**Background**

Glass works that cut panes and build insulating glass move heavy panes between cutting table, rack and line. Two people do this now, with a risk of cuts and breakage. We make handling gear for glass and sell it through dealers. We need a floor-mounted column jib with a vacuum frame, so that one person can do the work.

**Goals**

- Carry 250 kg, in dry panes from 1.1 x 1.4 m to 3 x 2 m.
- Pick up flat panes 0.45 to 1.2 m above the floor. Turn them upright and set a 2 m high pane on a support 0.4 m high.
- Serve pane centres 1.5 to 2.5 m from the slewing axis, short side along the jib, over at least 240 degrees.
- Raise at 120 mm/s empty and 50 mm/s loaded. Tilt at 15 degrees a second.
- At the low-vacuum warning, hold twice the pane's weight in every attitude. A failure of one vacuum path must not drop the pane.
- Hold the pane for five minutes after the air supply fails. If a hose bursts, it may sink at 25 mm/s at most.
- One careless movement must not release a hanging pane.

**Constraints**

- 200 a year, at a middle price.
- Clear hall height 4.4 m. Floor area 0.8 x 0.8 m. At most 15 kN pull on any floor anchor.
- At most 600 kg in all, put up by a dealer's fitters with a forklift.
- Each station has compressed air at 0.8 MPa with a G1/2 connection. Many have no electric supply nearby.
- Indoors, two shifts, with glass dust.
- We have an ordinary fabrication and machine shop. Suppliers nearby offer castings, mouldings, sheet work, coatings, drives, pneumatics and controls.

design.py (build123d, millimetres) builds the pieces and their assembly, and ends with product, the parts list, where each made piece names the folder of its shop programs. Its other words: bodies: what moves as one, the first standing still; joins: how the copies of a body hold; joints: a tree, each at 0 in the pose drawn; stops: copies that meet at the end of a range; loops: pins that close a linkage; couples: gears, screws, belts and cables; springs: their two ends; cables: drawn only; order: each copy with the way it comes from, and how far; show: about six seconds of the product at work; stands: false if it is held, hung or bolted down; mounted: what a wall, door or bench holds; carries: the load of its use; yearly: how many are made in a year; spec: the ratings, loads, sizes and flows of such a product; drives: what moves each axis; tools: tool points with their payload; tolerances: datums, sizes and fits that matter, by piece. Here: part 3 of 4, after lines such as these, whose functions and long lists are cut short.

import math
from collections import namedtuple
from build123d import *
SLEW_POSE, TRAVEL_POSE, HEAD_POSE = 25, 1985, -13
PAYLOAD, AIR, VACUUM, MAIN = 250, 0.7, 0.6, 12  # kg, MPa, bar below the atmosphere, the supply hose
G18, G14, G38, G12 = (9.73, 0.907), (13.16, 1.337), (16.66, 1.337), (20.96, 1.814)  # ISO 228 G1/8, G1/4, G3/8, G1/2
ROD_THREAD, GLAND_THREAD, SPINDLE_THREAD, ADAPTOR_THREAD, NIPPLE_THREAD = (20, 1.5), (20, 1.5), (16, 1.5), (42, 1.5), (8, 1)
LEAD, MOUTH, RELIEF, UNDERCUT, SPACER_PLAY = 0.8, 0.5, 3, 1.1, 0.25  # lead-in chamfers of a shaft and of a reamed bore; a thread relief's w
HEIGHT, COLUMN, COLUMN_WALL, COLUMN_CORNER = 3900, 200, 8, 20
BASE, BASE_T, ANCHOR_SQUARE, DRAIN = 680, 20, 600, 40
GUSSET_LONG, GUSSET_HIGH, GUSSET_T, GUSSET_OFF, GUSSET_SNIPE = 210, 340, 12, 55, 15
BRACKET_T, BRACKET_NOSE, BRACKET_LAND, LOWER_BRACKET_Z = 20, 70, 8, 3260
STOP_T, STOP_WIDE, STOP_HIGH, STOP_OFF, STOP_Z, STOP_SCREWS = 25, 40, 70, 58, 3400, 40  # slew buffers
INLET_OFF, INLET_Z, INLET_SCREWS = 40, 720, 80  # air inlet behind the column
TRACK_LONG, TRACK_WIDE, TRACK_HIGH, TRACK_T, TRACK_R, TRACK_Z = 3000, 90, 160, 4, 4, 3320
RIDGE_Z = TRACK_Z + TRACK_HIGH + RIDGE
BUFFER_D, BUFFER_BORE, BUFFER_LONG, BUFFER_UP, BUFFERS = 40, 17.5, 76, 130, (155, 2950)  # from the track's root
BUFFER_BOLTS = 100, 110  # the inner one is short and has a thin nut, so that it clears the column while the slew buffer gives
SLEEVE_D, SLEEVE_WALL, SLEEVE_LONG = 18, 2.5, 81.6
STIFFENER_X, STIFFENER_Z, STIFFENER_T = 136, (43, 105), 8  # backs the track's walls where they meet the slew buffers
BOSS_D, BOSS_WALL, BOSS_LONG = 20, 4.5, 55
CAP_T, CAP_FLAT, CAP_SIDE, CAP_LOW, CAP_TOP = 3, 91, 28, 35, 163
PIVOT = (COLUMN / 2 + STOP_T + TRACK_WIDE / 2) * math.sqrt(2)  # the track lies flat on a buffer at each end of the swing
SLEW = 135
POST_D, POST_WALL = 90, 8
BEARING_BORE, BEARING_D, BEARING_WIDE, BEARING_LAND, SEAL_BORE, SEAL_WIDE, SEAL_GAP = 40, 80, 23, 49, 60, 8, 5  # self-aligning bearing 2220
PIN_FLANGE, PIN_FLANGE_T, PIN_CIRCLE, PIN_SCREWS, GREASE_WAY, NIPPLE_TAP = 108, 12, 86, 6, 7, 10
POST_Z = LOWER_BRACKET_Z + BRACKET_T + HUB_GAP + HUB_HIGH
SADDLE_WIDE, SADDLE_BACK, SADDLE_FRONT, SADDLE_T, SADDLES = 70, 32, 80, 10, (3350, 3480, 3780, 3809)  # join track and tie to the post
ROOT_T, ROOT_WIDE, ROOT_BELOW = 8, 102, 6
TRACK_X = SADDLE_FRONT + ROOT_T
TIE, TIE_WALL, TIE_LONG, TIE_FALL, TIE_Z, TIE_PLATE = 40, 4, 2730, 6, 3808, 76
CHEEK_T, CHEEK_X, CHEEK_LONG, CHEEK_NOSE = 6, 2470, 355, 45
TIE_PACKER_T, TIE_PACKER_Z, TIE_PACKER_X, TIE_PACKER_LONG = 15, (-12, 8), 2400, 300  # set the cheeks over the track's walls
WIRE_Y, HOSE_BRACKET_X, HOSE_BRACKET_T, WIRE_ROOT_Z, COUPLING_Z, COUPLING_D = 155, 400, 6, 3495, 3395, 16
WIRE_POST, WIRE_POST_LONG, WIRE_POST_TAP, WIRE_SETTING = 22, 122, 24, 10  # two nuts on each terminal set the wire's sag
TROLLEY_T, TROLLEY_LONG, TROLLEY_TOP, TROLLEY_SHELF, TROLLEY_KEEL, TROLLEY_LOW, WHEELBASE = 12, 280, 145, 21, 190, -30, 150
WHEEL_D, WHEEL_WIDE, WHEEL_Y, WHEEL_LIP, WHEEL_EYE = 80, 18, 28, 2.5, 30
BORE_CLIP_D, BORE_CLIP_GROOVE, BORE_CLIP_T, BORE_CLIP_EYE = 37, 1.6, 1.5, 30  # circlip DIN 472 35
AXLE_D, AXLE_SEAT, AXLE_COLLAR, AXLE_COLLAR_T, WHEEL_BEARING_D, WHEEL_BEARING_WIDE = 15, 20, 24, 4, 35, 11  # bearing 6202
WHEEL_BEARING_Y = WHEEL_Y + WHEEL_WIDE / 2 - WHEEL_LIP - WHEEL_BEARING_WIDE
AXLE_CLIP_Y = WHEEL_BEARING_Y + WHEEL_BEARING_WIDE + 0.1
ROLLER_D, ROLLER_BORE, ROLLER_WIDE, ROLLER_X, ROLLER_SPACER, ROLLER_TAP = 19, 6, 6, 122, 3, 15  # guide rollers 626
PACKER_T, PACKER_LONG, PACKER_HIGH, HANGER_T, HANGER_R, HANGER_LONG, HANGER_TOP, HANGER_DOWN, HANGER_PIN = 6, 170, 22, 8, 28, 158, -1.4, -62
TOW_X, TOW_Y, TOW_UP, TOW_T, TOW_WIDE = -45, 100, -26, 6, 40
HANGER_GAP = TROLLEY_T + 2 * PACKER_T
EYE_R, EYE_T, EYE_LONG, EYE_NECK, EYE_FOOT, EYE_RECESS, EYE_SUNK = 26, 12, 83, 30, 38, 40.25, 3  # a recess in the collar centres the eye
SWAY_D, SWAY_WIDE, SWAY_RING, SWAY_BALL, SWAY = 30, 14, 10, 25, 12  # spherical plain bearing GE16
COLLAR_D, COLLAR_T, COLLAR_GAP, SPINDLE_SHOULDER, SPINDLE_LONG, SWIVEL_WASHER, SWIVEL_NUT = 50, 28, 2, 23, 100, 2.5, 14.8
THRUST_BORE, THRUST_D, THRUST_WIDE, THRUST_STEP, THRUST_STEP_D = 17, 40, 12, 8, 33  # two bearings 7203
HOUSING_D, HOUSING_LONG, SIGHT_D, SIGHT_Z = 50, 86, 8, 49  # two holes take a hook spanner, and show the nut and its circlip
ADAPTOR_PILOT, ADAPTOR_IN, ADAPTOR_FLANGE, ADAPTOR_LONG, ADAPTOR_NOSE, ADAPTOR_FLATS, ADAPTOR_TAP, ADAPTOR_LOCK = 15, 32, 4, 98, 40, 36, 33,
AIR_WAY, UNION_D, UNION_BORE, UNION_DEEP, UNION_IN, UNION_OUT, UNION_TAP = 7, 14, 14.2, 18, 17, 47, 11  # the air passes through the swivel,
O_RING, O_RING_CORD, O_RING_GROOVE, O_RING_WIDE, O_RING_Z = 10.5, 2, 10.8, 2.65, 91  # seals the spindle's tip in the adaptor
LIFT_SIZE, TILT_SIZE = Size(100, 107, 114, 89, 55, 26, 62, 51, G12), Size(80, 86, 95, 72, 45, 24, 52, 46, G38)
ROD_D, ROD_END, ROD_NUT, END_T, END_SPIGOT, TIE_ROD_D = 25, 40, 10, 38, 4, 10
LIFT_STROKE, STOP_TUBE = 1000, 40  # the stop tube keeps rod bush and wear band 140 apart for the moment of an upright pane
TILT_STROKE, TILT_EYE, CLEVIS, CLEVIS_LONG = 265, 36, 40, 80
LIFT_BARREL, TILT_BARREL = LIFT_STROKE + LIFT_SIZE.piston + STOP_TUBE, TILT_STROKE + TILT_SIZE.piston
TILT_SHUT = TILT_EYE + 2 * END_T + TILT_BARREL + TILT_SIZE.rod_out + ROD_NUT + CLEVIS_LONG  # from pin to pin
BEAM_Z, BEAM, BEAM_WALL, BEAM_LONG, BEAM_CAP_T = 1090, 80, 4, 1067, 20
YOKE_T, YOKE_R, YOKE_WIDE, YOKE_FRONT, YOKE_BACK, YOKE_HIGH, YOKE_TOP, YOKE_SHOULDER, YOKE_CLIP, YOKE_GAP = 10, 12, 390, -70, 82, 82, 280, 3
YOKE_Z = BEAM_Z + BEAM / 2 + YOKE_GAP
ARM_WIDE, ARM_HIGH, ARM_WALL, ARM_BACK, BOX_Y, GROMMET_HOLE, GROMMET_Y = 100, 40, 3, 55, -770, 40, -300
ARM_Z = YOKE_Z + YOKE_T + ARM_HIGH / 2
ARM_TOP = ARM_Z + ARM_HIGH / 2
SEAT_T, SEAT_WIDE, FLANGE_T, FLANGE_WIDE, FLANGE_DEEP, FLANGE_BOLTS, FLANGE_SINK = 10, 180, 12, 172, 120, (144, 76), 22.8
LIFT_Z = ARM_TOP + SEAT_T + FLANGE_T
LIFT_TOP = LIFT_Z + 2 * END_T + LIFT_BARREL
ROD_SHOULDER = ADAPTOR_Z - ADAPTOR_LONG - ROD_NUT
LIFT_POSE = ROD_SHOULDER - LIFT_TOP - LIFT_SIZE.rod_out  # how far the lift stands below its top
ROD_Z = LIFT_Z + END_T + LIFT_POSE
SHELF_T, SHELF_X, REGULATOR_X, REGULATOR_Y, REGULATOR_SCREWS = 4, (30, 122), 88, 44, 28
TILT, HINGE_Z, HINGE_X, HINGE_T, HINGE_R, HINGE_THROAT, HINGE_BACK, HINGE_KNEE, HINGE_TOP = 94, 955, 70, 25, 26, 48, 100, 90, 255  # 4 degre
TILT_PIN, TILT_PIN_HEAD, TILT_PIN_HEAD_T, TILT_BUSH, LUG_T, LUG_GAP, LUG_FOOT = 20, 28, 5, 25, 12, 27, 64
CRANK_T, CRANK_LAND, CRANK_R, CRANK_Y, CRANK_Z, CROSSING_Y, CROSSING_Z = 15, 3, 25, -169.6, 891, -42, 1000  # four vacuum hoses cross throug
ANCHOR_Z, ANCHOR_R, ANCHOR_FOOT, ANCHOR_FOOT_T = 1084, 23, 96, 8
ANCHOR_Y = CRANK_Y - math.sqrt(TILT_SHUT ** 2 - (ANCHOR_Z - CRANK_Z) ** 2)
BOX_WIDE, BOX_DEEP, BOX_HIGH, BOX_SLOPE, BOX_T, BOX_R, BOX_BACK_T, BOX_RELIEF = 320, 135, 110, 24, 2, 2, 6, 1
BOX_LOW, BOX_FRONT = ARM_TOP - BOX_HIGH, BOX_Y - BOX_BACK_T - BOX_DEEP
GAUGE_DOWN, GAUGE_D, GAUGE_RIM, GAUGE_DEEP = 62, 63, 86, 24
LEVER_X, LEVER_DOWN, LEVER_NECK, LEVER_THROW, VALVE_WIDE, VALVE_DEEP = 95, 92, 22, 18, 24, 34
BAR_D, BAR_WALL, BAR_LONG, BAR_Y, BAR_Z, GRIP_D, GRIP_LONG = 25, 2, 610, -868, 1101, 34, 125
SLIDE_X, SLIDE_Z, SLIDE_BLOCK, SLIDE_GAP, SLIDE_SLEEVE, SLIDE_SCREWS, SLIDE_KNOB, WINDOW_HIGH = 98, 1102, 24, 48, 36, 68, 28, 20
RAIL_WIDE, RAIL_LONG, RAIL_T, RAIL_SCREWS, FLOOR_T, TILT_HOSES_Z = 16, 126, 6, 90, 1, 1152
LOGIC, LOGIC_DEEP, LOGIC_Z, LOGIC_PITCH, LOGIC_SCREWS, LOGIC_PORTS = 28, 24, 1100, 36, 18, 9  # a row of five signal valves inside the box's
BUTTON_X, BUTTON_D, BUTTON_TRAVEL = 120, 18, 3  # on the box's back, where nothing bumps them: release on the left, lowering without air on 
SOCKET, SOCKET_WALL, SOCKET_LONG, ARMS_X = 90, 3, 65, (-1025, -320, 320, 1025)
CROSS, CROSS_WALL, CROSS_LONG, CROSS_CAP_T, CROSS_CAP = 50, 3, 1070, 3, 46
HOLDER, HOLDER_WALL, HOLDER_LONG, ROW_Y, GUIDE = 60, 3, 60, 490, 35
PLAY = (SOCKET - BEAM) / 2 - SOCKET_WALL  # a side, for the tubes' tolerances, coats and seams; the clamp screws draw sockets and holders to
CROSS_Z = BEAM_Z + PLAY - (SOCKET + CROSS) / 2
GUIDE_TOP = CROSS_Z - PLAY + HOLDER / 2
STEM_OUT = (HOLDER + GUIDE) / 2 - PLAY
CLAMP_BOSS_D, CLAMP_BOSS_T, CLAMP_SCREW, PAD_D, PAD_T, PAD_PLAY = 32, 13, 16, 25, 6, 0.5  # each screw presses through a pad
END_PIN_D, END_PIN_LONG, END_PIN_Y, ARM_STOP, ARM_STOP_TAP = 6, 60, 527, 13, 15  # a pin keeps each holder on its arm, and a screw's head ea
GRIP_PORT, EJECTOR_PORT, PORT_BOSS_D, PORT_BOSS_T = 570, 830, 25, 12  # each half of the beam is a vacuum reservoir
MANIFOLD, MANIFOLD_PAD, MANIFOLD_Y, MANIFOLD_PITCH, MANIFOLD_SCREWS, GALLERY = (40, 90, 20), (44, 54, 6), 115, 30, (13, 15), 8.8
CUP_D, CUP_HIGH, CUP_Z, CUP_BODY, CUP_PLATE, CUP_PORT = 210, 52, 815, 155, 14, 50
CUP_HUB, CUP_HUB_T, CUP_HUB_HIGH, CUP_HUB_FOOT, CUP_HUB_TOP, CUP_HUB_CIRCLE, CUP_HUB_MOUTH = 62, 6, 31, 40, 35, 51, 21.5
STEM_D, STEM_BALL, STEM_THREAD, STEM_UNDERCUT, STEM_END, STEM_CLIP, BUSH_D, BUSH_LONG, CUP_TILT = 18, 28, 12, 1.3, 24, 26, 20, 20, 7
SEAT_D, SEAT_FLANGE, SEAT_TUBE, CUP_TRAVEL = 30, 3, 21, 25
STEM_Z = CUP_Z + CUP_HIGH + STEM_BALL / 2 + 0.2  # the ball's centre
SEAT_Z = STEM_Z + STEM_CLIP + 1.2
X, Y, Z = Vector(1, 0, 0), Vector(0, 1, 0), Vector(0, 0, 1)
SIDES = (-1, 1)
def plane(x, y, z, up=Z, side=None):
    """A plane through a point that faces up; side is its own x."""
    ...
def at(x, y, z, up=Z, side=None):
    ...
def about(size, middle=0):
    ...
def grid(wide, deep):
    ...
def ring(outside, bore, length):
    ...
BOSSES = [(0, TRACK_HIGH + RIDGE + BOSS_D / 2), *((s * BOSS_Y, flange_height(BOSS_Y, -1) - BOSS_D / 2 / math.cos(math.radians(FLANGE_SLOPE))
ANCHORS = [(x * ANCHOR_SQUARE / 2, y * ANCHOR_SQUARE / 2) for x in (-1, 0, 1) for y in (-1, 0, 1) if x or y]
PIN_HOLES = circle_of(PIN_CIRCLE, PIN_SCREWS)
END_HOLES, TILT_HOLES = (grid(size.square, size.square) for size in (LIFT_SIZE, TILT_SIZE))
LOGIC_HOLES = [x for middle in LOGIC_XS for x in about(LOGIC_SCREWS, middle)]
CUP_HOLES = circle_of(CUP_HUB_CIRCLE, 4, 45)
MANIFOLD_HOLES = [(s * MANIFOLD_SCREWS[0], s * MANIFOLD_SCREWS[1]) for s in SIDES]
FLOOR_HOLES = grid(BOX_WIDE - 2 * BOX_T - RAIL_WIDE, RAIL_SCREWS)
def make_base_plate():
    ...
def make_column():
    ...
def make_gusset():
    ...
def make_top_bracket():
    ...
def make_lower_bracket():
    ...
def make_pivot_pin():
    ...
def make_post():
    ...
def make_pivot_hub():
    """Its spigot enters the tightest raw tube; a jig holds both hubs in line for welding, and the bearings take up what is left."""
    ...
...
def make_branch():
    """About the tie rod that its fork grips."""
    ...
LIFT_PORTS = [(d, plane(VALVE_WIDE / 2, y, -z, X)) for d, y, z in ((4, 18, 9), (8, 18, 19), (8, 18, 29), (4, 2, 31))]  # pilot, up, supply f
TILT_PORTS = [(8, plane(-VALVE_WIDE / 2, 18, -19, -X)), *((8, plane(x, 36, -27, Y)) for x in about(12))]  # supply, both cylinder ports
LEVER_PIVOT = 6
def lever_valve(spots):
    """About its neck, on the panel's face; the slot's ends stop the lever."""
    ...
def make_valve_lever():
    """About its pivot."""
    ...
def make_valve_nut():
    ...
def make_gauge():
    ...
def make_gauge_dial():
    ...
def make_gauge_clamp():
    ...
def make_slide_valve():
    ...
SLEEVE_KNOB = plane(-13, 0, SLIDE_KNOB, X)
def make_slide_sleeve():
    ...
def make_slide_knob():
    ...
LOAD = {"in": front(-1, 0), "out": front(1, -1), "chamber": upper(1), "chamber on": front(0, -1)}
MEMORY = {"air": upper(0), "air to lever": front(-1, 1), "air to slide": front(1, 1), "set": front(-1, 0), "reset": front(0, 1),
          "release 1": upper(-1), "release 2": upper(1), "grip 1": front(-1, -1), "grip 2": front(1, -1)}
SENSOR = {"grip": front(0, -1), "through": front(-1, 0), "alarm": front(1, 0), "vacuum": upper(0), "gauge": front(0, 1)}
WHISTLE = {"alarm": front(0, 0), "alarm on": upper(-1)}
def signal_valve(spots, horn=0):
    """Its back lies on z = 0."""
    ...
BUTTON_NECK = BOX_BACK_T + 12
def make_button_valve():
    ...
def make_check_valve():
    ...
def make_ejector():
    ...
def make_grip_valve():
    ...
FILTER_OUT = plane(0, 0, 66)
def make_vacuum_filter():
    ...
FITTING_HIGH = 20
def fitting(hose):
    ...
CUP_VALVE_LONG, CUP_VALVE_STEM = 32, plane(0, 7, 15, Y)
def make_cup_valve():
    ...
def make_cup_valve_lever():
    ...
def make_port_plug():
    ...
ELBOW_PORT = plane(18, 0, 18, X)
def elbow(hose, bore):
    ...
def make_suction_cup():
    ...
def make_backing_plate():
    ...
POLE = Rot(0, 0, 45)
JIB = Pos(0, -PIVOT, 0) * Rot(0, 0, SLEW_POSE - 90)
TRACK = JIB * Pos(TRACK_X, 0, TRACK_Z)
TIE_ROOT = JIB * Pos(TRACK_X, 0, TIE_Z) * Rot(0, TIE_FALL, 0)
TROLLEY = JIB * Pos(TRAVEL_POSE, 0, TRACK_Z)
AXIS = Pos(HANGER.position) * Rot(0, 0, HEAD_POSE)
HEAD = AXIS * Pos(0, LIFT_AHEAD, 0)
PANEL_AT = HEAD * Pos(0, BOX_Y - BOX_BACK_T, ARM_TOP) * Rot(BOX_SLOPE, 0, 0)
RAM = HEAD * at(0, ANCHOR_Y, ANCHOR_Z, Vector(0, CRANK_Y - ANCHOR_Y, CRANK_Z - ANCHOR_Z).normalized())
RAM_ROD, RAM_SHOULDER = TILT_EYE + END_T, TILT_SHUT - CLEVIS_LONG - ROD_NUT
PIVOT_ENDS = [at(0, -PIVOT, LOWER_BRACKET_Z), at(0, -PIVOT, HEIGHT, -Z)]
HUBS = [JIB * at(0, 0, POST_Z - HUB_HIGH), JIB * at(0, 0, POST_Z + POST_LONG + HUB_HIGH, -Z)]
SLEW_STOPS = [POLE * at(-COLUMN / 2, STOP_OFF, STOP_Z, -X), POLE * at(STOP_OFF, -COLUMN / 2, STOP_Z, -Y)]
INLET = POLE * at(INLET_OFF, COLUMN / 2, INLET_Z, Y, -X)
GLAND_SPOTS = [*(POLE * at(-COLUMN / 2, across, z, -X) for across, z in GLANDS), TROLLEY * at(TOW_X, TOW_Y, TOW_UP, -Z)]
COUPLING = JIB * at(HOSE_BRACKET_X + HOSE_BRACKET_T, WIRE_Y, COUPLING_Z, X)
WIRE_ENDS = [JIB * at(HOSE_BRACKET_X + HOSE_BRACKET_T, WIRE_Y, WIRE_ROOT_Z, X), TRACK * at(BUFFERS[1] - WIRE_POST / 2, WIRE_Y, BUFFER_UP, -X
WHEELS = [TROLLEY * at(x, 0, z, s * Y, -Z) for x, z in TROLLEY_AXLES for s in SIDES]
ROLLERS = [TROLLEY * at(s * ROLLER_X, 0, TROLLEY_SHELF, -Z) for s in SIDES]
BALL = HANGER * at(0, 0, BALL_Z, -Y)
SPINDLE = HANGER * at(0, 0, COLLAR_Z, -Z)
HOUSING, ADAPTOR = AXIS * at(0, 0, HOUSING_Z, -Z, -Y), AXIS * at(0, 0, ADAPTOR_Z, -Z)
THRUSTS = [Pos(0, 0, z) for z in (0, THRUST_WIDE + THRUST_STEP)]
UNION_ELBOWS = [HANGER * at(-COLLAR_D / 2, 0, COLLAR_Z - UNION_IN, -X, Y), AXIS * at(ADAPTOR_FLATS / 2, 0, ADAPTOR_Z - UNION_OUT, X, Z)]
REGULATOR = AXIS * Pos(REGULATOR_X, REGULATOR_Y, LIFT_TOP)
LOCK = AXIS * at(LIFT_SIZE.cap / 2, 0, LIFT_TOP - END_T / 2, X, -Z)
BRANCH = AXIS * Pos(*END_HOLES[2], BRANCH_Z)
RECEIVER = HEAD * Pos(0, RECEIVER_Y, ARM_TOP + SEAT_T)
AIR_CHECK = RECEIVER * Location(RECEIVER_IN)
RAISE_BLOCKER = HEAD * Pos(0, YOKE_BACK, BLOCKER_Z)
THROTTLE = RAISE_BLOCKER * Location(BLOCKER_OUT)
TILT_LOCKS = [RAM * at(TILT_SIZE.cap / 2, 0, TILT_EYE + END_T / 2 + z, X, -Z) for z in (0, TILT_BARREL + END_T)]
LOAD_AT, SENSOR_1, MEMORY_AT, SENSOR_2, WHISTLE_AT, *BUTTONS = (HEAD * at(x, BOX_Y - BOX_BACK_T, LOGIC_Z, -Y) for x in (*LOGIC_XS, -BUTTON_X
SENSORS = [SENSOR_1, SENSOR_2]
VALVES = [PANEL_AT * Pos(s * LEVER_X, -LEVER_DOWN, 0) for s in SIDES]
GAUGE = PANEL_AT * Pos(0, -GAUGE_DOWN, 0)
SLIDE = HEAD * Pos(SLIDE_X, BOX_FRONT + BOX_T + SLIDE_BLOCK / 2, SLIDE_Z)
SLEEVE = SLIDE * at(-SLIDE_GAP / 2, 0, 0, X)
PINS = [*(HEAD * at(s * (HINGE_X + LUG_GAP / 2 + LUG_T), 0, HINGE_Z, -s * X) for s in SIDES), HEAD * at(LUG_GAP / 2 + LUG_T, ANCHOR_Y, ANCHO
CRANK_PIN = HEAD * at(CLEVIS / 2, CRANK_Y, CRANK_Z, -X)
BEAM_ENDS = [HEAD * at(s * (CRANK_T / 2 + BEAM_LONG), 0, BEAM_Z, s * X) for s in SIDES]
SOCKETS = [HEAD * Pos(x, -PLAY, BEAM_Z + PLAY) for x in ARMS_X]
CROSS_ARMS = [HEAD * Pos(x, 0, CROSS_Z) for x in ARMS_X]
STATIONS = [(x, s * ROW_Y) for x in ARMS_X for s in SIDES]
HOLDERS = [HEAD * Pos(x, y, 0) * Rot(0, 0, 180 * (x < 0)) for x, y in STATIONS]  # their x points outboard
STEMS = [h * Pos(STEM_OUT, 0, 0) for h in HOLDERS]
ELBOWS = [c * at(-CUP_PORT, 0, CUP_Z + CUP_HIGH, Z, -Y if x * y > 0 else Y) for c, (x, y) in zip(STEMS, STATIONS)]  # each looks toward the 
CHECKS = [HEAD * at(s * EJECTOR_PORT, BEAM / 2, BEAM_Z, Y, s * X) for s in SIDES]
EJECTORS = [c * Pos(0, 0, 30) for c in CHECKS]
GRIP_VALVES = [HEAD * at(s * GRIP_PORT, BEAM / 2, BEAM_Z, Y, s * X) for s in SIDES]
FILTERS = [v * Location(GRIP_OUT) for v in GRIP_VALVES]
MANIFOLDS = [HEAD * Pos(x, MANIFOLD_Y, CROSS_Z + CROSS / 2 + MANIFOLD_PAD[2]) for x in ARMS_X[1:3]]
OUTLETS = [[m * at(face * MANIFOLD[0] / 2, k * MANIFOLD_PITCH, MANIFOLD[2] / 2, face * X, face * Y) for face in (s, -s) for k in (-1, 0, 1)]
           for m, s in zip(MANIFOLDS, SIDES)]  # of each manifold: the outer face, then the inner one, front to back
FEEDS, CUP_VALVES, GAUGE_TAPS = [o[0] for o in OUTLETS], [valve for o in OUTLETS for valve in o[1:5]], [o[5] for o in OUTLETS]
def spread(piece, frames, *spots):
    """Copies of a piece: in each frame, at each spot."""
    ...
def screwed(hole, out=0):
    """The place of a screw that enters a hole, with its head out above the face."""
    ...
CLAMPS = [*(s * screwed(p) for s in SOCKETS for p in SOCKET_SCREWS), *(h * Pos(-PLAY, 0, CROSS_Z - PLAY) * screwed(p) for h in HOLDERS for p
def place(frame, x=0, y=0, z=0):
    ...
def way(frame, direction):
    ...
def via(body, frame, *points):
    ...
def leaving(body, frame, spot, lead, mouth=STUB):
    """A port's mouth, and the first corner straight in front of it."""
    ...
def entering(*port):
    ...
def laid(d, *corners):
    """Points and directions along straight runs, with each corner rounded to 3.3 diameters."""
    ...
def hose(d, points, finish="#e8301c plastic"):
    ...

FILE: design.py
def vacuum_hoses():
    """Each reservoir serves one cup of every arm, two in each row: either circuit alone carries the pane level."""
    low, runs = CROSS_Z - CROSS / 2 - 10, []
    for s, outlets, feed in zip(SIDES, OUTLETS, FILTERS):
        runs.append([*leaving("frame", feed, FILTER_OUT, 20), *entering("frame", outlets[0], Plane.XY, 40, FITTING_HIGH)])
        front, middle, back = (MANIFOLD_Y + k * MANIFOLD_PITCH for k in (-1, 0, 1))
        near, far, z = CROSSING_Y - 4.5, CROSSING_Y + 4.5, CROSSING_Z + 4.5 * s
        lanes = [(s, 1, -1, 30, [(s * 880, middle, 1056), (s * 950, middle, low)]), (s, 0, 1, 30, [(s * 402, back, low)]),
                 (-s, 0, -1, 30, [(s * 238, front, z), (s * 238, near, z), (-s * 170, near, z), (-s * 250, near, low)]),
                 (-s, 1, 1, 40, [(s * 228, middle, z), (s * 228, far, z), (-s * 170, far, z), (-s * 262, far, low - 12), (-s * 380, far, low - 12),
                                 (-s * 560, middle + 9, 1045), (-s * 880, middle + 9, 1045), (-s * 950, middle + 9, low)])]
        for valve, (side, outer, row, lead, lane) in zip(outlets[1:], lanes):
            arm = side * ARMS_X[2 + outer]
            cup, x = STATIONS.index((arm, row * ROW_Y)), arm + side * (STEM_OUT - CUP_PORT)
            runs.append([*leaving("frame", valve, Plane.XY, lead, CUP_VALVE_LONG), *via("frame", HEAD, *lane, (x, lane[-1][1], low), (x, 0.74 * row * ROW_Y, low)),
                         *entering(f"cup {cup + 1}", ELBOWS[cup], ELBOW_PORT, 45)])
    return [hose(8, laid(8, *corners)) for corners in runs]


if __name__ == "__main__":
    thin_nut = nut(20, ROD_NUT)
    rod_seal = ring(ROD_D + 8, ROD_D - 1.4, 5.5)
    assembly = Compound(children=[
        # Column
        Pos(0, 0, 0) * make_base_plate(),  # Base plate-1
        POLE * Pos(0, 0, BASE_T) * make_column(),  # Column-1
        *spread(make_gusset(), [POLE * Rot(0, 0, 90 * k) for k in range(4)], *[at(COLUMN / 2, s * GUSSET_OFF + GUSSET_T / 2, BASE_T, -Y) for s in SIDES]),  # Gusset
        Pos(0, -PIVOT, LOWER_BRACKET_Z) * make_lower_bracket(),  # Lower bracket-1
        Pos(0, -PIVOT, HEIGHT - BRACKET_T) * make_top_bracket(),  # Top bracket-1
        *spread(stud(20, 60), Pos(), *ANCHORS),  # Anchor stud
        *spread(ring(37, 21, 3), Pos(0, 0, BASE_T), *ANCHORS),  # Anchor washer
        *spread(nut(20, 18), Pos(0, 0, BASE_T + 3), *ANCHORS),  # Anchor nut
        *spread(make_slew_buffer(), SLEW_STOPS),  # Slew buffer
        *spread(socket_screw(8, 16), SLEW_STOPS, *[(0, y, STOP_BASE) for y in about(STOP_SCREWS)]),  # Slew buffer screw
        *spread(make_gland(), GLAND_SPOTS),  # Hose gland
        INLET * make_air_inlet(),  # Air inlet-1
        *spread(socket_screw(8, 12), INLET, *[(0, y, 4) for y in about(INLET_SCREWS)]),  # Inlet screw
        *spread(make_pivot_pin(), PIVOT_ENDS),  # Pivot pin
        *spread(socket_screw(10, 30), PIVOT_ENDS, *[at(x, y, -PIN_FLANGE_T, -Z) for x, y in PIN_HOLES]),  # Pivot screw
        *spread(make_grease_nipple(), PIVOT_ENDS, at(0, 0, -PIN_FLANGE_T, -Z)),  # Grease nipple
        *spread(make_slew_inner(), HUBS, (0, 0, SEAL_WIDE + SEAL_GAP)),  # Slew bearing inner ring
        # Jib
        *spread(make_slew_outer(), HUBS, (0, 0, SEAL_WIDE + SEAL_GAP)),  # Slew bearing outer ring
        *spread(make_lip_seal(), HUBS),  # Slew seal
        *spread(make_pivot_hub(), HUBS),  # Pivot hub
        JIB * Pos(0, 0, POST_Z) * make_post(),  # Post-1
        *spread(make_saddle(), JIB, *[(0, 0, z) for z in SADDLES]),  # Saddle
        JIB * at(SADDLE_FRONT, 0, TRACK_Z, X) * make_root_plate(),  # Root plate-1
        JIB * at(SADDLE_FRONT, 0, TIE_Z - 4, X) * make_tie_plate(),  # Tie plate-1
        JIB * at(POST_D / 2, ROOT_T / 2, RIDGE_Z, -Y) * make_root_web(),  # Root web-1
        TRACK * make_far_track(),  # Far track-1
        TRACK * Pos(TRACK_LONG, 0, 0) * Rot(0, 0, 180) * make_near_track(),  # Near track-1
        TRACK * at(STIFFENER_X, 0, 0, X) * make_track_stiffener(),  # Track stiffener-1
        TIE_ROOT * make_tie(),  # Tie-1
        *spread(make_tie_packer(), TIE_ROOT, *[(TIE_PACKER_X, y) for y in about(TIE + TIE_PACKER_T)]),  # Tie packer
        *spread(make_tie_cheek(), JIB, *[at(CHEEK_X, y + CHEEK_T / 2, TRACK_Z + TRACK_HIGH, -Y) for y in about(TIE + 2 * TIE_PACKER_T + CHEEK_T)]),  # Tie cheek
        JIB * at(HOSE_BRACKET_X, 0, TRACK_Z, X) * make_hose_bracket(),  # Hose bracket-1
        *spread(make_cap_boss(), TRACK, *[at(TRACK_LONG - BOSS_LONG, y, z, X) for y, z in BOSSES]),  # Cap boss
        TRACK * at(TRACK_LONG, 0, 0, X) * make_end_cap(),  # End cap-1
        *spread(socket_screw(10, 80), TRACK, *[at(TRACK_LONG - BOSS_LONG, y, z, -X) for y, z in BOSSES]),  # Cap bolt
        *spread(nut(10, 8.4, 3), TRACK, *[at(TRACK_LONG + CAP_T, y, z, X) for y, z in BOSSES]),  # Cap nut
        *spread(make_track_buffer(), TRACK, *[at(x, -BUFFER_LONG / 2, BUFFER_UP, Y) for x in BUFFERS]),  # Track buffer
        *spread(make_buffer_sleeve(), TRACK, *[at(x, -SLEEVE_LONG / 2, BUFFER_UP, Y) for x in BUFFERS]),  # Buffer sleeve
        TRACK * at(BUFFERS[0], -TRACK_WIDE / 2, BUFFER_UP, -Y) * hex_bolt(12, BUFFER_BOLTS[0]),  # Short buffer bolt-1
        TRACK * at(BUFFERS[1], -TRACK_WIDE / 2, BUFFER_UP, -Y) * hex_bolt(12, BUFFER_BOLTS[1]),  # Buffer bolt-1
        TRACK * at(BUFFERS[0], TRACK_WIDE / 2, BUFFER_UP, Y) * nut(12, 6),  # Buffer nut-1
        TRACK * at(BUFFERS[1], TRACK_WIDE / 2, BUFFER_UP, Y, Z) * make_wire_post(),  # Wire post-1
        *spread(make_wire_terminal(), WIRE_ENDS, (0, 0, WIRE_SETTING)),  # Wire terminal
        *spread(nut(6, 5.2), [*WIRE_ENDS, *(end * at(0, 0, -t, -Z) for end, t in zip(WIRE_ENDS, (HOSE_BRACKET_T, WIRE_POST)))]),  # Wire nut
        COUPLING * make_coupling(),  # Hose coupling-1
        COUPLING * at(0, 0, -HOSE_BRACKET_T, -Z) * nut(16, 8),  # Coupling nut-1
        # Trolley
        TROLLEY * at(0, TROLLEY_T / 2, 0, -Y) * make_trolley_plate(),  # Trolley plate-1
        *spread(make_packer(), TROLLEY, *[at(0, y, 0, -Y) for y in (-TROLLEY_T / 2, HANGER_GAP / 2)]),  # Packer
        *spread(make_trolley_cheek(), TROLLEY, *[at(0, y, 0, -Y) for y in (-HANGER_GAP / 2, HANGER_GAP / 2 + HANGER_T)]),  # Trolley cheek
        TROLLEY * Pos(TOW_X, 0, TOW_UP) * make_tow_arm(),  # Tow arm-1
        *spread(make_axle(), WHEELS[::2]),  # Axle
        *spread(ring(21.4, AXLE_D, WHEEL_BEARING_WIDE), WHEELS, (0, 0, WHEEL_BEARING_Y)),  # Wheel bearing inner ring
        *spread(ring(WHEEL_BEARING_D, 21.9, WHEEL_BEARING_WIDE), WHEELS, (0, 0, WHEEL_BEARING_Y)),  # Wheel bearing outer ring
        *spread(make_wheel(), WHEELS, (0, 0, WHEEL_Y - WHEEL_WIDE / 2)),  # Wheel
        *spread(make_bore_circlip(), WHEELS, (0, 0, WHEEL_BEARING_Y - BORE_CLIP_T)),  # Wheel circlip
        *spread(circlip(AXLE_D), WHEELS, (0, 0, AXLE_CLIP_Y)),  # Axle circlip
        *spread(make_roller_spacer(), ROLLERS),  # Roller spacer
        *spread(ring(ROLLER_D, ROLLER_BORE, ROLLER_WIDE), ROLLERS, (0, 0, ROLLER_SPACER)),  # Guide roller
        *spread(socket_screw(6, 20), ROLLERS, (0, 0, ROLLER_SPACER + ROLLER_WIDE)),  # Roller screw
        BALL * Pos(0, 0, HANGER_GAP / 2 + HANGER_T) * make_shoulder_screw(),  # Hanger bolt-1
        BALL * at(0, 0, -HANGER_GAP / 2 - HANGER_T, -Z) * nut(12, 10.8, 3.6),  # Hanger nut-1
        *spread(make_hanger_spacer(), BALL, *[at(0, 0, s * SWAY_WIDE / 2, s * Z) for s in SIDES]),  # Hanger spacer
        BALL * make_sway_ball(),  # Sway bearing inner ring-1
        # Hanger and swivel
        BALL * make_sway_ring(),  # Sway bearing outer ring-1
        BALL * Pos(0, 0, -EYE_T / 2) * make_hanger_eye(),  # Hanger eye-1
        SPINDLE * make_swivel_spindle(),  # Swivel spindle-1
        *spread(make_thrust_inner(), HOUSING, *THRUSTS),  # Swivel bearing inner ring
        *spread(make_thrust_outer(), HOUSING, *THRUSTS),  # Swivel bearing outer ring
        HOUSING * Pos(0, 0, THRUST_WIDE) * make_swivel_spacer(),  # Swivel spacer-1
        SPINDLE * Pos(0, 0, SPINDLE_NECK + 1) * ring(28, 17, SWIVEL_WASHER),  # Swivel washer-1

        SPINDLE * Pos(0, 0, SPINDLE_NUT) * nut(16, SWIVEL_NUT),  # Swivel nut-1
        SPINDLE * Pos(0, 0, SPINDLE_CLIP) * circlip(UNION_D),  # Swivel circlip-1
        SPINDLE * Pos(0, 0, O_RING_Z + O_RING_WIDE / 2) * make_o_ring(),  # Swivel seal-1
        HOUSING * make_swivel_housing(),  # Swivel housing-1
        ADAPTOR * make_rod_adaptor(),  # Rod adaptor-1
        HOUSING * screwed(HOUSING_LOCK) * socket_screw(5, 10),  # Lock screw-1
        *spread(elbow(MAIN, AIR_WAY), UNION_ELBOWS),  # Swivel elbow
        AXIS * Pos(0, 0, ROD_SHOULDER) * thin_nut,  # Rod nut-1
        # Lift cylinder
        AXIS * Pos(0, 0, ROD_Z) * piston_rod(LIFT_SIZE, ROD_SHOULDER - ROD_Z),  # Lift rod-1
        *spread(piston_seal(LIFT_SIZE), AXIS, *[(0, 0, ROD_Z + z + 2) for z in piston_seals(LIFT_SIZE)]),  # Lift piston seal
        AXIS * Pos(0, 0, LIFT_Z) * cylinder_cap(LIFT_SIZE, False),  # Lift end cap-1
        AXIS * Pos(0, 0, LIFT_Z + END_T) * ring(LIFT_SIZE.barrel, LIFT_SIZE.bore, LIFT_BARREL),  # Lift barrel-1
        AXIS * Pos(0, 0, LIFT_TOP - END_T) * cylinder_cap(LIFT_SIZE, True, stop=STOP_TUBE),  # Lift head cap-1
        AXIS * Pos(0, 0, LIFT_TOP + 13) * rod_seal,  # Lift rod seal-1
        *spread(stud(TIE_ROD_D, LIFT_BARREL + 30), AXIS * Pos(0, 0, LIFT_Z + END_T - 15), *END_HOLES),  # Lift tie rod
        AXIS * at(LIFT_SIZE.cap / 2, 0, LIFT_Z + END_T / 2, X) * make_silencer(),  # Breather-1
        LOCK * lock_valve(G12, tapped=True),  # Load-holding valve-1
        LOCK * Location(CHAMBER_TAP) * make_tap_restrictor(),  # Tap restrictor-1
        LOCK * Pos(0, 0, LOCK_LONG) * knob(28, 30),  # Lowering speed knob-1
        AXIS * Pos(0, 0, LIFT_TOP) * make_regulator_shelf(),  # Regulator shelf-1
        *spread(socket_screw(10, 20), AXIS * Pos(0, 0, LIFT_TOP + SHELF_T), *END_HOLES[2:]),  # Shelf screw
        REGULATOR * make_regulator(),  # Regulator-1
        REGULATOR * at(0, 0, -72, -Z) * knob(36, 48),  # Regulator knob-1
        *spread(socket_screw(5, 12), REGULATOR, *[(x, 0, SHELF_T) for x in about(REGULATOR_SCREWS)]),  # Regulator screw
        BRANCH * make_branch(),  # Air branch-1
        BRANCH * screwed(BRANCH_SCREW) * set_screw(5, 6),  # Branch screw-1
        # Carrier
        AXIS * Pos(0, 0, LIFT_Z - FLANGE_T) * make_cylinder_flange(),  # Cylinder flange-1
        *spread(countersunk_screw(10, 30), AXIS, *[at(x, y, LIFT_Z - FLANGE_T + 0.2, -Z) for x, y in END_HOLES]),  # Cylinder screw
        *spread(socket_screw(10, 35), AXIS * Pos(0, 0, LIFT_Z), *grid(*FLANGE_BOLTS)),  # Flange bolt
        *spread(nut(10, 8.4, 3), HEAD, *[at(x, y, ARM_TOP, -Z) for x, y in SEAT_BOLTS]),  # Flange nut
        HEAD * Pos(0, 0, ARM_TOP) * make_seat_plate(),  # Seat plate-1
        HEAD * Pos(0, 0, YOKE_Z) * make_yoke(),  # Yoke-1
        HEAD * Pos(0, 0, ARM_Z) * make_handle_arm(),  # Handle arm-1
        HEAD * Pos(0, ANCHOR_Y, ANCHOR_FOOT_Z) * make_anchor_foot(),  # Anchor foot-1
        *spread(make_anchor_lug(), HEAD, *[at(x, ANCHOR_Y, ANCHOR_Z, X) for x in (-LUG_GAP / 2 - LUG_T, LUG_GAP / 2)]),  # Anchor lug
        *spread(make_hinge_bracket(), HEAD, *[at(s * HINGE_X - HINGE_T / 2, 0, HINGE_Z, X) for s in SIDES]),  # Hinge bracket
        *spread(ring(TILT_BUSH, TILT_PIN, HINGE_T), HEAD, *[at(s * HINGE_X - HINGE_T / 2, 0, HINGE_Z, X) for s in SIDES]),  # Hinge bush
        *spread(make_pane_guard(), HEAD * Pos(0, 0, YOKE_Z), *[screwed(p) for p in YOKE_SCREWS]),  # Pane guard
        *spread(socket_screw(10, 20), HEAD * Pos(0, -YOKE_T, YOKE_Z), *[Location(p) for p in YOKE_SCREWS]),  # Guard screw
        RAISE_BLOCKER * make_raise_blocker(),  # Raise blocker-1
        *spread(socket_screw(5, 25), RAISE_BLOCKER, *[screwed(p, -5) for p in BLOCKER_HOLES]),  # Blocker screw
        THROTTLE * make_throttle(),  # Raising throttle-1
        RECEIVER * make_receiver(),  # Air receiver-1
        AIR_CHECK * make_air_check(),  # Air check valve-1
        *spread(make_hinge_pin(), PINS),  # Hinge pin
        *spread(ring(TILT_PIN_HEAD, TILT_PIN, PIN_SHIM_T), PINS, (0, 0, LUG_GAP + 2 * LUG_T)),  # Pin shim
        CRANK_PIN * make_crank_pin(),  # Crank pin-1
        *spread(circlip(TILT_PIN), [*(p * Pos(0, 0, HINGE_GRIP) for p in PINS), CRANK_PIN * Pos(0, 0, CRANK_GRIP)]),  # Pin circlip
        HEAD * Pos(0, GROMMET_Y, ARM_TOP) * grommet(ARM_WALL),  # Arm grommet-1
        # Control box
        HEAD * at(0, BOX_Y, ARM_Z, -Y) * make_box_back(),  # Box back-1
        PANEL_AT * make_box_hood(),  # Box hood-1
        *spread(make_box_rail(), HEAD * Pos(0, BOX_FRONT + BOX_DEEP / 2, BOX_LOW), *[(x, 0) for x, _ in FLOOR_HOLES[::2]]),  # Box rail
        HEAD * Pos(0, BOX_FRONT + BOX_DEEP / 2, BOX_LOW - FLOOR_T) * make_box_floor(),  # Box floor-1
        *spread(button_screw(5, 8), HEAD, *[at(x, BOX_FRONT + BOX_DEEP / 2 + y, BOX_LOW - FLOOR_T, -Z) for x, y in FLOOR_HOLES]),  # Floor screw
        HEAD * at(LEVER_X, BOX_Y, TILT_HOSES_Z, Y) * grommet(BOX_BACK_T),  # Box grommet-1
        HEAD * at(-BAR_LONG / 2, BAR_Y, BAR_Z, X) * make_handlebar(),  # Handlebar-1
        *spread(make_grip(), HEAD, *[at(s * (BAR_LONG / 2 + 4 - GRIP_LONG), BAR_Y, BAR_Z, s * X) for s in SIDES]),  # Grip
        VALVES[0] * lever_valve(LIFT_PORTS),  # Lift valve-1
        VALVES[1] * lever_valve(TILT_PORTS),  # Tilt valve-1
        VALVES[0] * Pos(0, 0, LEVER_PIVOT) * make_valve_lever(),  # Lift lever-1
        VALVES[1] * Pos(0, 0, LEVER_PIVOT) * make_valve_lever(),  # Tilt lever-1
        *spread(make_valve_nut(), [*VALVES, *(b * at(0, 0, -BOX_BACK_T, -Z) for b in BUTTONS)]),  # Valve nut
        GAUGE * make_gauge(),  # Vacuum gauge-1
        GAUGE * Pos(0, 0, 2) * make_gauge_dial(),  # Gauge dial-1
        GAUGE * at(0, 0, -BOX_T, -Z) * make_gauge_clamp(),  # Gauge nut-1
        SLIDE * make_slide_valve(),  # Slide valve-1
        SLEEVE * make_slide_sleeve(),  # Slide valve sleeve-1
        SLEEVE * screwed(SLEEVE_KNOB) * make_slide_knob(),  # Slide knob-1
        *spread(button_screw(4, 8), SLIDE, *[at(x, -SLIDE_BLOCK / 2 - BOX_T, 0, -Y) for x in about(SLIDE_SCREWS)]),  # Slide valve screw
        LOAD_AT * signal_valve(LOAD),  # Load valve-1
        *spread(signal_valve(SENSOR), SENSORS),  # Vacuum switch valve
        MEMORY_AT * signal_valve(MEMORY),  # Memory valve-1
        WHISTLE_AT * signal_valve(WHISTLE, 14),  # Whistle-1
        *spread(button_screw(4, 12), HEAD, *[at(x, BOX_Y, LOGIC_Z, Y) for x in LOGIC_HOLES]),  # Signal valve screw
        *spread(make_button_valve(), BUTTONS),  # Button valve
        *spread(stud(BUTTON_D, BUTTON_NECK - BOX_BACK_T - BUTTON_TRAVEL), BUTTONS, (0, 0, -BUTTON_NECK)),  # Button
        # Tilt cylinder
        RAM * Pos(0, 0, TILT_EYE) * cylinder_cap(TILT_SIZE, False, eye=True),  # Tilt end cap-1
        RAM * Pos(0, 0, TILT_EYE + END_T) * ring(TILT_SIZE.barrel, TILT_SIZE.bore, TILT_BARREL),  # Tilt barrel-1
        RAM * Pos(0, 0, TILT_EYE + END_T + TILT_BARREL) * cylinder_cap(TILT_SIZE, True),  # Tilt head cap-1
        RAM * Pos(0, 0, TILT_EYE + 2 * END_T + TILT_BARREL + 13) * rod_seal,  # Tilt rod seal-1
        *spread(stud(TIE_ROD_D, TILT_BARREL + 30), RAM * Pos(0, 0, TILT_EYE + END_T - 15), *TILT_HOLES),  # Tilt tie rod
        *spread(lock_valve(G38, 10), TILT_LOCKS),  # Tilt holding valve
        RAM * Pos(0, 0, RAM_ROD) * piston_rod(TILT_SIZE, RAM_SHOULDER - RAM_ROD),  # Tilt rod-1
        *spread(piston_seal(TILT_SIZE), RAM, *[(0, 0, RAM_ROD + z + 2) for z in piston_seals(TILT_SIZE)]),  # Tilt piston seal
        RAM * Pos(0, 0, RAM_SHOULDER) * thin_nut,  # Rod nut-2
        RAM * Pos(0, 0, TILT_SHUT) * make_rod_clevis(),  # Rod clevis-1
        # Frame
        HEAD * at(-CRANK_T / 2, CRANK_Y, CRANK_Z, X) * make_crank_plate(),  # Crank plate-1
        HEAD * at(-CRANK_T / 2, CRANK_Y, CRANK_Z, X) * ring(TILT_BUSH, TILT_PIN, CRANK_T),  # Crank bush-1
        HEAD * at(CRANK_T / 2, CROSSING_Y, CROSSING_Z, X) * grommet(CRANK_T),  # Crank grommet-1
        *spread(make_beam_half(), HEAD, *[at(s * CRANK_T / 2, 0, BEAM_Z, s * Z, s * X) for s in SIDES]),  # Beam half
        *spread(make_beam_cap(), BEAM_ENDS),  # Beam cap
        *spread(socket_screw(8, 12), BEAM_ENDS, screwed(ARM_STOP_HOLE)),  # Arm stop
        *spread(make_port_boss(), [*CHECKS, *GRIP_VALVES], (0, 0, -PORT_BOSS_T)),  # Port boss
        *spread(make_hinge_lug(), HEAD, *[at(s * HINGE_X + x, 0, HINGE_Z, X) for s in SIDES for x in (-LUG_GAP / 2 - LUG_T, LUG_GAP / 2)]),  # Hinge lug
        *spread(make_arm_socket(), SOCKETS),  # Arm socket
        *spread(make_cross_arm(), CROSS_ARMS),  # Cross arm
        *spread(make_arm_cap(), CROSS_ARMS, *[at(0, s * CROSS_LONG / 2, 0, s * Y) for s in SIDES]),  # Arm cap
        *spread(stud(END_PIN_D, END_PIN_LONG), CROSS_ARMS, *[Location(p) for p in END_PINS]),  # End pin
        *spread(make_cup_holder(), HOLDERS, (-PLAY, 0, CROSS_Z - PLAY)),  # Cup holder
        *spread(make_clamp_boss(), CLAMPS, (0, 0, -SOCKET_WALL)),  # Clamp boss
        *spread(make_clamp_pad(), CLAMPS, (0, 0, -SOCKET_WALL - 2 * PLAY)),  # Clamp pad
        *spread(set_screw(8, CLAMP_SCREW), CLAMPS, (0, 0, CLAMP_SCREW + PAD_T - SOCKET_WALL - 2 * PLAY)),  # Clamp screw
        *spread(nut(8, 4), CLAMPS, (0, 0, CLAMP_BOSS_T - SOCKET_WALL)),  # Clamp nut
        *spread(make_stem_guide(), STEMS, (0, 0, GUIDE_TOP - HOLDER)),  # Stem guide
        *spread(ring(BUSH_D, STEM_D, BUSH_LONG), STEMS, (0, 0, GUIDE_TOP - HOLDER), (0, 0, GUIDE_TOP - BUSH_LONG)),  # Stem bush
        *spread(make_check_valve(), CHECKS),  # Vacuum check valve
        *spread(make_ejector(), EJECTORS),  # Ejector
        *spread(make_grip_valve(), GRIP_VALVES),  # Grip valve
        *spread(make_vacuum_filter(), FILTERS),  # Vacuum filter
        *spread(make_manifold_pad(), MANIFOLDS, (0, 0, -MANIFOLD_PAD[2])),  # Manifold pad
        *spread(make_manifold(), MANIFOLDS),  # Manifold
        *spread(socket_screw(5, 25), MANIFOLDS, *[(x, y, MANIFOLD[2]) for x, y in MANIFOLD_HOLES]),  # Manifold screw
        *spread(make_port_plug(), MANIFOLDS, screwed(MANIFOLD_END)),  # Manifold plug
        *spread(fitting(8), FEEDS),  # Manifold fitting
        *spread(make_cup_valve(), CUP_VALVES),  # Cup valve
        *spread(make_cup_valve_lever(), CUP_VALVES, Location(CUP_VALVE_STEM)),  # Cup valve lever
        *spread(fitting(4), GAUGE_TAPS),  # Gauge fitting
        # Cups
        *spread(make_cup_stem(), STEMS, (0, 0, STEM_Z)),  # Cup stem
        *spread(make_cup_collar(), STEMS, (0, 0, CUP_COLLAR_Z)),  # Cup collar
        *spread(circlip(STEM_D), STEMS, (0, 0, STEM_Z + STEM_CLIP)),  # Stem circlip
        *spread(make_spring_seat(), STEMS, (0, 0, SEAT_Z)),  # Spring seat
        *spread(make_cup_spring(), STEMS, (0, 0, SEAT_Z + SEAT_FLANGE)),  # Cup spring
        *spread(ring(30, 13, 6), STEMS, (0, 0, GUIDE_TOP)),  # Stem washer
        *spread(nut(12, 10.8, 3.6), STEMS, (0, 0, GUIDE_TOP + 6)),  # Stem nut
        *spread(make_cup_hub(), STEMS, (0, 0, CUP_Z + CUP_HIGH)),  # Cup hub
        *spread(socket_screw(5, 14), STEMS, *[(x, y, CUP_Z + CUP_HIGH + CUP_HUB_T) for x, y in CUP_HOLES]),  # Hub screw
        *spread(make_backing_plate(), STEMS, (0, 0, CUP_Z)),  # Backing plate
        *spread(make_suction_cup(), STEMS, (0, 0, CUP_Z)),  # Suction cup
        *spread(elbow(8, WAY), ELBOWS),  # Cup elbow
    ])

YELLOW, WHITE, BLACK, RED = "#e8960a paint", "#ecece8 paint", "black paint", "#c0201a paint"
S235, S355, C45, DC01, FREE_CUTTING, ALUMINIUM = "mild steel S235", "structural steel S355", "steel C45", "steel DC01", "free-cutting steel 11SMnPb30", "aluminium 6061-T6"
ACETAL = "acetal (POM)"
LIFT_UNIT, TILT_UNIT = "pneumatic cylinder ISO 15552, bore 100, rod 25, stroke 1000, 7 bar", "pneumatic cylinder ISO 15552 with rear eye, bore 80, rod 25, stroke 265, 7 bar"
CUP_UNIT = "suction cup 210 mm, NBR on an aluminium plate"
LIFT_VALVE, TILT_VALVE = "hand lever valve, twin 3/2 with separate supplies, spring-centred, centre vented", "hand lever valve 5/3, spring-centred, centre vented"
SLIDE_VALVE, LOCK_VALVE = "hand slide valve 5/2 with detent", "pilot-operated check valve G1/2 with throttle and gauge port"
BUTTON_VALVE, CUP_VALVE = "push-button valve 3/2, flush, spring return, 1 mm orifice", "mini ball valve G1/8 for 8 mm hose"
REGULATOR_UNIT, GAUGE_UNIT = "pressure regulator 0.1 to 0.8 MPa", "vacuum gauge 63 mm, two needles, 0 to -100 kPa"


def made(name, material, finish, **more):
    return {name: {"folder": name.lower().replace(" ", "_"), "material": material, "finish": finish, **more}}


def each(material, finish, *names):
    return {k: v for name in names for k, v in made(name, material, finish).items()}


def unit(bought, finish, material, grams=None, *threads):
    return {"bought": bought, "finish": finish, "material": material, **({"grams": grams} if grams else {}), **({"threads": list(threads)} if threads else {})}


def male(size, length, start=0):
    return {"male": True, "d": size[0], "pitch": size[1], "from": [0, 0, start], "to": [0, 0, start - length]}


def female(size, depth, spot):
    return {"male": False, "d": size[0], "pitch": size[1], "from": list(spot.origin), "to": list(spot.origin + spot.z_dir * depth)}


def cylinder(name, bought, size, barrel, rod_long):
    """Caps and piston weigh by the bore's square, the barrel by its section."""
    port, rubber, share = female(size.port, 14, cap_port(size)), ("black rubber", "rubber NBR"), (size.bore / 100) ** 2
    screws = [female((10, 1.5), END_T, plane(x, y, 0)) for x, y in grid(size.square, size.square)]
    return {f"{name} end cap": unit(bought, "aluminium", "aluminium A380", round(850 * share), port, *screws),
            f"{name} head cap": unit(bought, BLACK, "aluminium A380", round(900 * share), port, *screws),
            f"{name} barrel": unit(bought, "aluminium", "aluminium 6063-T6", round(0.0027 * math.pi / 4 * (size.barrel ** 2 - size.bore ** 2) * barrel)),
            f"{name} tie rod": unit(bought, "zinc steel", C45, round(0.62 * (barrel + 30)), *[male((10, 1.5), 15, z) for z in (15, barrel + 30)]),
            f"{name} rod": unit(bought, "chrome", C45, round(3.85 * rod_long + 650 * share), male(ROD_THREAD, ROD_END, rod_long + ROD_END)),
            f"{name} piston seal": unit(bought, *rubber, 12), f"{name} rod seal": unit(bought, *rubber, 4)}


def signal_unit(bought, grams):
    return unit(bought, "aluminium", ALUMINIUM, grams, *[female((4, 0.7), 9, plane(x, 0, 0)) for x in about(LOGIC_SCREWS)])


def n(name, count=1, first=1):
    """The names of copies."""
    return [f"{name}-{k}" for k in range(first, first + count)]


def ones(*names):
    return sets(1, *names)


def sets(count, *names):
    return [copy for name in names for copy in n(name, count)]


def joined(kind, these, those):
    """Joins copy to copy; the shorter list is stretched evenly over the longer."""
    count = max(len(these), len(those))
    return [[these[k * len(these) // count], those[k * len(those) // count], kind] for k in range(count)]


def put(copies, direction=None, travel=0, frame=Pos()):
    step = {"put": [copies] if isinstance(copies, str) else copies}
    return step if direction is None else {**step, "from": [round(v, 5) for v in way(frame, direction)], "travel": travel}


def led(copies, frame, *moves):
    """Put in by several straight moves, given from its place outward."""
    return {**put(copies), "path": [[round(v, 3) for v in way(frame, move)] for move in moves]}


def one_by_one(copies, frames, direction, travel):
    return [put(copy, direction, travel, frame) for copy, frame in zip(copies, frames)]


def group(name, *steps):
    return {"group": name, "steps": list(steps)}


def joint(name, kind, on, frame, point, axis, moves=None, **more):
    return {"name": name, "type": kind, "on": on, "moves": moves or name, "at": list(place(frame, *point)), "axis": list(way(frame, axis)), **more}


CUPS = range(1, len(STEMS) + 1)
SLEW_RANGE = [-SLEW - SLEW_POSE, SLEW - SLEW_POSE]
TRAVEL_RANGE = [TRACK_X + x + s * (BUFFER_D + TROLLEY_LONG) / 2 - TRAVEL_POSE for x, s in zip(BUFFERS, (1, -1))]
SQUARE_ON = SLEW_POSE - HEAD_POSE  # the swivel angle at which the handle points along the jib
LIFT_RANGE = [LIFT_POSE - LIFT_STROKE, LIFT_POSE]
PANE = round(9.81 * PAYLOAD, -1)
LIFT_PULL = AIR * math.pi / 4 * (LIFT_SIZE.bore ** 2 - ROD_D ** 2)
CRANK_UPRIGHT, ANCHOR = Vector(0, CRANK_Y, CRANK_Z - HINGE_Z).rotate(Axis.X, TILT), Vector(0, ANCHOR_Y, ANCHOR_Z - HINGE_Z)
TILT_LEVER = CRANK_UPRIGHT.cross(ANCHOR).length / (CRANK_UPRIGHT - ANCHOR).length
TILT_TORQUE = AIR * math.pi / 4 * TILT_SIZE.bore ** 2 * TILT_LEVER / 1000
LIFT_PARTS = [*ones("Lift end cap", "Lift barrel", "Lift head cap", "Lift rod seal"), *n("Lift tie rod", 4)]
LIFT_MOVING = ["Lift rod-1", *n("Lift piston seal", 2)]
TILT_PARTS = [*ones("Tilt end cap", "Tilt barrel", "Tilt head cap", "Tilt rod seal"), *n("Tilt tie rod", 4)]
TILT_MOVING = ["Tilt rod-1", *n("Tilt piston seal", 2)]

product = {
    "name": "Column jib vacuum manipulator for glass",
    "yearly": 200,
    "pieces": {
        **each(S235, YELLOW, "Base plate", "Column", "Gusset", "Post", "Saddle", "Root plate", "Tie plate", "Root web",
               "Far track", "Near track", "Track stiffener", "Tie", "Tie packer", "Tie cheek", "Hose bracket", "Cap boss"),
        **each(S355, YELLOW, "Lower bracket", "Top bracket", "Pivot hub"), **made("Pivot pin", C45, YELLOW),
        **made("End cap", S235, "#c5d6da paint"), **each("rubber NR", "black rubber", "Track buffer", "Cup collar"),
        **each(S235, "zinc steel", "Buffer sleeve", "Wire post", "Regulator shelf"),
        **each(S235, BLACK, "Trolley plate", "Packer", "Trolley cheek", "Tow arm", "Cylinder flange"),
        **each(C45, "zinc steel", "Axle", "Hinge pin", "Crank pin", "Cup stem"),
        **each(FREE_CUTTING, "zinc steel", "Roller spacer", "Hanger spacer", "Spring seat"), **made("Swivel spacer", C45, "steel"),
        **made("Wheel", ACETAL, "white plastic"), **each(S355, RED, "Hanger eye", "Swivel spindle"),
        **made("Swivel housing", C45, "zinc steel", threads=[female(ADAPTOR_THREAD, HOUSING_LONG - HOUSING_THREAD, plane(0, 0, HOUSING_THREAD))]),
        **made("Rod adaptor", C45, "zinc steel", threads=[male(ADAPTOR_THREAD, ADAPTOR_IN - RELIEF - ADAPTOR_PILOT, ADAPTOR_IN - RELIEF)]),
        **each(S235, WHITE, "Seat plate", "Yoke", "Handle arm", "Anchor foot", "Anchor lug", "Hinge bracket", "Box back", "Box rail", "Handlebar", "Crank plate", "Beam half", "Beam cap",
               "Port boss", "Hinge lug", "Arm socket", "Clamp boss", "Cross arm", "Arm cap", "Manifold pad", "Cup holder", "Stem guide"),
        **each(DC01, WHITE, "Box hood", "Box floor"), **each(ALUMINIUM, "aluminium", "Manifold", "Cup hub", "Clamp pad"), **made("Cup spring", "stainless steel 304", "stainless steel"),
        # The pivot, roller, cylinder, flange, guard, stop, lock and hub screws, the buffer nut and the swivel's nut go in with thread lock; the swivel's nut is tightened to 60 N m, the clamp screws to 4 N m
        **{name: {"bought": size} for name, size in {
            "Anchor washer": "ISO7089 M20", "Anchor nut": "ISO4032 M20", "Slew buffer screw": "ISO4762 M8x16", "Inlet screw": "ISO4762 M8x12", "Pivot screw": "ISO4762 M10x30",
            "Short buffer bolt": "ISO4017 M12x100", "Buffer bolt": "ISO4017 M12x110", "Buffer nut": "ISO4035 M12", "Wire nut": "ISO4032 M6", "Coupling nut": "ISO4035 M16x1.5", "Roller screw": "ISO4762 M6x20",
            "Wheel bearing inner ring": "BEARING 6202", "Wheel bearing outer ring": "BEARING 6202", "Guide roller": "BEARING 626",  # a roller's outer ring turns
            "Hanger nut": "ISO10511 M12", "Swivel nut": "ISO4032 M16x1.5", "Swivel seal": "ORING 10.5x2", "Lock screw": "ISO4762 M5x10", "Rod nut": "ISO4035 M20x1.5",
            "Shelf screw": "ISO4762 M10x20", "Regulator screw": "ISO4762 M5x12", "Cylinder screw": "ISO10642 M10x30", "Floor screw": "ISO7380 M5x8", "Slide valve screw": "ISO7380 M4x8",
            "Clamp screw": "ISO4026 M8x16", "Clamp nut": "ISO4035 M8", "Manifold screw": "ISO4762 M5x25", "Stem nut": "ISO10511 M12", "Hub screw": "ISO4762 M5x14",
            "Branch screw": "ISO4026 M5x6", "Blocker screw": "ISO4762 M5x25", "Signal valve screw": "ISO7380 M4x12", "Arm stop": "ISO4762 M8x12"}.items()},
        **{name: {"bought": size, "finish": "blackened steel"} for name, size in {
            "Cap bolt": "ISO4762 M10x80", "Cap nut": "ISO10511 M10", "Flange bolt": "ISO4762 M10x35", "Flange nut": "ISO10511 M10", "Guard screw": "ISO4762 M10x20"}.items()},
        "Anchor stud": unit("resin anchor stud M20 8.8, drawn from the floor up", "zinc steel", "bolt steel 23MnB4", None, male((20, 2.5), 60, 60)),
        "Slew buffer": unit("rubber buffer 70 x 40 x 25 on a steel base", "black rubber", "rubber NR", 130),
        "Pane guard": unit("rubber buffer 40 x 25 with an M10 insert", "black rubber", "rubber NR", 55, female((10, 1.5), 12, Plane.XY)),
        "End pin": unit("slotted spring pin ISO 8752 6 x 60", "blackened steel", "spring steel", 8),
        "Hose gland": unit("cable gland M20 x 1.5 for 12 mm", "white plastic", "PA6", 12, male(GLAND_THREAD, 8)),
        **{f"{name} grommet": unit(f"grommet for a 40 mm hole in {wall} mm", "black rubber", "rubber NBR") for name, wall in (("Arm", ARM_WALL), ("Box", BOX_BACK_T), ("Crank", CRANK_T))},
        "Grip": unit("handlebar grip for 25 mm tube", "black rubber", "rubber NBR", 60),
        "Grease nipple": unit("grease nipple DIN 71412 M8 x 1", "zinc steel", S235, 5, male(NIPPLE_THREAD, 5.5)),
        "Slew bearing inner ring": unit("spherical roller bearing 22208", "steel", "bearing steel 100Cr6", 330),
        "Slew bearing outer ring": unit("spherical roller bearing 22208", "steel", "bearing steel 100Cr6", 200),
        "Slew seal": unit("lip seal 60 x 80 x 8", "black rubber", "rubber NBR", 25),
        "Sway bearing inner ring": unit("spherical plain bearing GE16", "steel", "bearing steel 100Cr6", 22),
        "Sway bearing outer ring": unit("spherical plain bearing GE16", "steel", "bearing steel 100Cr6", 20),
        "Swivel bearing inner ring": unit("angular contact ball bearing 7203, sealed", "steel", "bearing steel 100Cr6", 28),
        "Swivel bearing outer ring": unit("angular contact ball bearing 7203, sealed", "steel", "bearing steel 100Cr6", 37),
        "Swivel washer": unit("washer ISO 7092 16", "zinc steel", C45),
        "Swivel elbow": unit("push-in elbow R1/4 for 12 mm hose", "nickel", "brass C360", 40, male(G14, 8)),
        "Stem washer": unit("washer DIN 7349 M12", "zinc steel", S235),
        **{f"{name} circlip": unit(f"circlip DIN 471 {d}", "blackened steel", "spring steel") for name, d in (("Axle", AXLE_D), ("Swivel", UNION_D), ("Stem", STEM_D), ("Pin", TILT_PIN))},
        "Wheel circlip": unit("circlip DIN 472 35", "blackened steel", "spring steel"), "Pin shim": unit("shim ring DIN 988 20 x 28 x 1", "steel", DC01),
        "Hinge bush": unit("sintered bronze bush 20 x 25 x 25", "bronze", "sintered bronze"), "Crank bush": unit("sintered bronze bush 20 x 25 x 15", "bronze", "sintered bronze"),
        "Stem bush": unit("wrapped bronze bush 18 x 20 x 20", "bronze", "phosphor bronze"),

        "Hanger bolt": unit("shoulder screw ISO 7379 16 x 40, M12", "zinc steel", "alloy steel 42CrMo4", None, male((12, 1.75), 18, -HANGER_GAP - 2 * HANGER_T)),
        "Wire terminal": unit("threaded terminal M6 for 4 mm wire rope", "stainless steel", "stainless steel 316", 22, male((6, 1), 40)),
        "Hose coupling": unit("bulkhead quick coupling M16 x 1.5 for 12 mm hose", BLACK, "brass C360", 180, male((COUPLING_D, 1.5), 20)),
        "Air inlet": unit("lockable shut-off valve with filter regulator G1/2, 1 MPa", "light grey paint", "aluminium A380", 950, female(G12, 14, plane(-55, 0, 36, X))),
        **cylinder("Lift", LIFT_UNIT, LIFT_SIZE, LIFT_BARREL, ROD_SHOULDER - ROD_Z),
        **cylinder("Tilt", TILT_UNIT, TILT_SIZE, TILT_BARREL, RAM_SHOULDER - RAM_ROD),
        "Rod clevis": unit("rod clevis ISO 8140 M20 x 1.5", "zinc steel", C45, 700, female(ROD_THREAD, CLEVIS_LONG - CLEVIS, plane(0, 0, -CLEVIS_LONG))),
        "Breather": unit("exhaust throttle with sintered silencer G1/2", "bronze", "sintered bronze", 60, male(G12, 11)),
        "Tilt holding valve": unit("pilot-operated check valve G3/8 with throttle and line tap", "#77736e paint", ALUMINIUM, 180, male(G38, 11)),
        "Raise blocker": unit("air-piloted valve 3/2 G1/4, open at rest", "aluminium", ALUMINIUM, 110, female(G14, 10, BLOCKER_OUT.offset(-10))),
        "Raising throttle": unit("flow control valve G1/4 for 8 mm hose, with lock nut", "nickel", "brass C360", 45, male(G14, 8)),
        "Air receiver": unit("air receiver 0.75 l, 1.6 MPa, with an M12 foot", "stainless steel", "stainless steel 304", 740, male((12, 1.75), 8), female(G18, 8, RECEIVER_IN.offset(-8))),
        "Air check valve": unit("check valve G1/8 for 4 mm hose", "nickel", "brass C360", 18, male(G18, 6)),
        "Load-holding valve": unit(LOCK_VALVE, "#77736e paint", ALUMINIUM, 220, male(G12, 11), female(TAP_THREAD, TAP_DEEP, CHAMBER_TAP.offset(-TAP_DEEP))),
        "Lowering speed knob": unit(LOCK_VALVE, "black plastic", "PA6", 15),
        "Tap restrictor": unit("push-in fitting M5 for 4 mm hose, with a 1 mm orifice", "nickel", "brass C360", 5, male(TAP_THREAD, 4)),
        "Regulator": unit(REGULATOR_UNIT, "#55524e paint", "aluminium A380", 300, *[female((5, 0.8), 10, plane(x, 0, 0, -Z)) for x in about(REGULATOR_SCREWS)]),
        "Regulator knob": unit(REGULATOR_UNIT, "black plastic", ACETAL, 25),
        "Air branch": unit("push-in distributor, one inlet and five outlets, with tie rod bracket", "black paint", ALUMINIUM, 110, female((5, 0.8), 6, BRANCH_SCREW)),
        "Lift valve": unit(LIFT_VALVE, "aluminium", ALUMINIUM, 170, male((LEVER_NECK, 1), 12, 12)), "Lift lever": unit(LIFT_VALVE, "black plastic", "PA6", 20),
        "Tilt valve": unit(TILT_VALVE, "aluminium", ALUMINIUM, 170, male((LEVER_NECK, 1), 12, 12)), "Tilt lever": unit(TILT_VALVE, "black plastic", "PA6", 20),
        "Valve nut": unit("panel nut M22 x 1", "black plastic", "PA6", 6, female((LEVER_NECK, 1), 12, Plane.XY)),
        "Vacuum gauge": unit(GAUGE_UNIT, "dark grey paint", "stainless steel 304", 190, male((GAUGE_D, 1.5), 12)), "Gauge dial": unit(GAUGE_UNIT, "white paint", ALUMINIUM, 8),
        "Gauge nut": unit("panel nut M63 x 1.5", "black plastic", "PA6", 5, female((GAUGE_D, 1.5), 5, Plane.XY)),
        "Slide valve": unit(SLIDE_VALVE, "aluminium", ALUMINIUM, 90, *[female((4, 0.7), 9, plane(x, -SLIDE_BLOCK / 2, 0, Y)) for x in about(SLIDE_SCREWS)]),
        "Slide valve sleeve": unit(SLIDE_VALVE, "#4a2420 paint", ALUMINIUM, 40, female((5, 0.8), 4.5, SLEEVE_KNOB)),
        "Slide knob": unit("knob 16 mm with an M5 stud", "black plastic", "PA6", 6, male((5, 0.8), 4)),
        "Load valve": signal_unit("adjustable pressure switch valve 3/2, open at rest, set to shut above 0.18 MPa", 70),
        "Vacuum switch valve": signal_unit("adjustable vacuum switch valve 3/2, set to -60 kPa", 70),
        "Memory valve": signal_unit("double-piloted valve 5/2 with detent", 60), "Whistle": signal_unit("air whistle, 90 dB", 50),
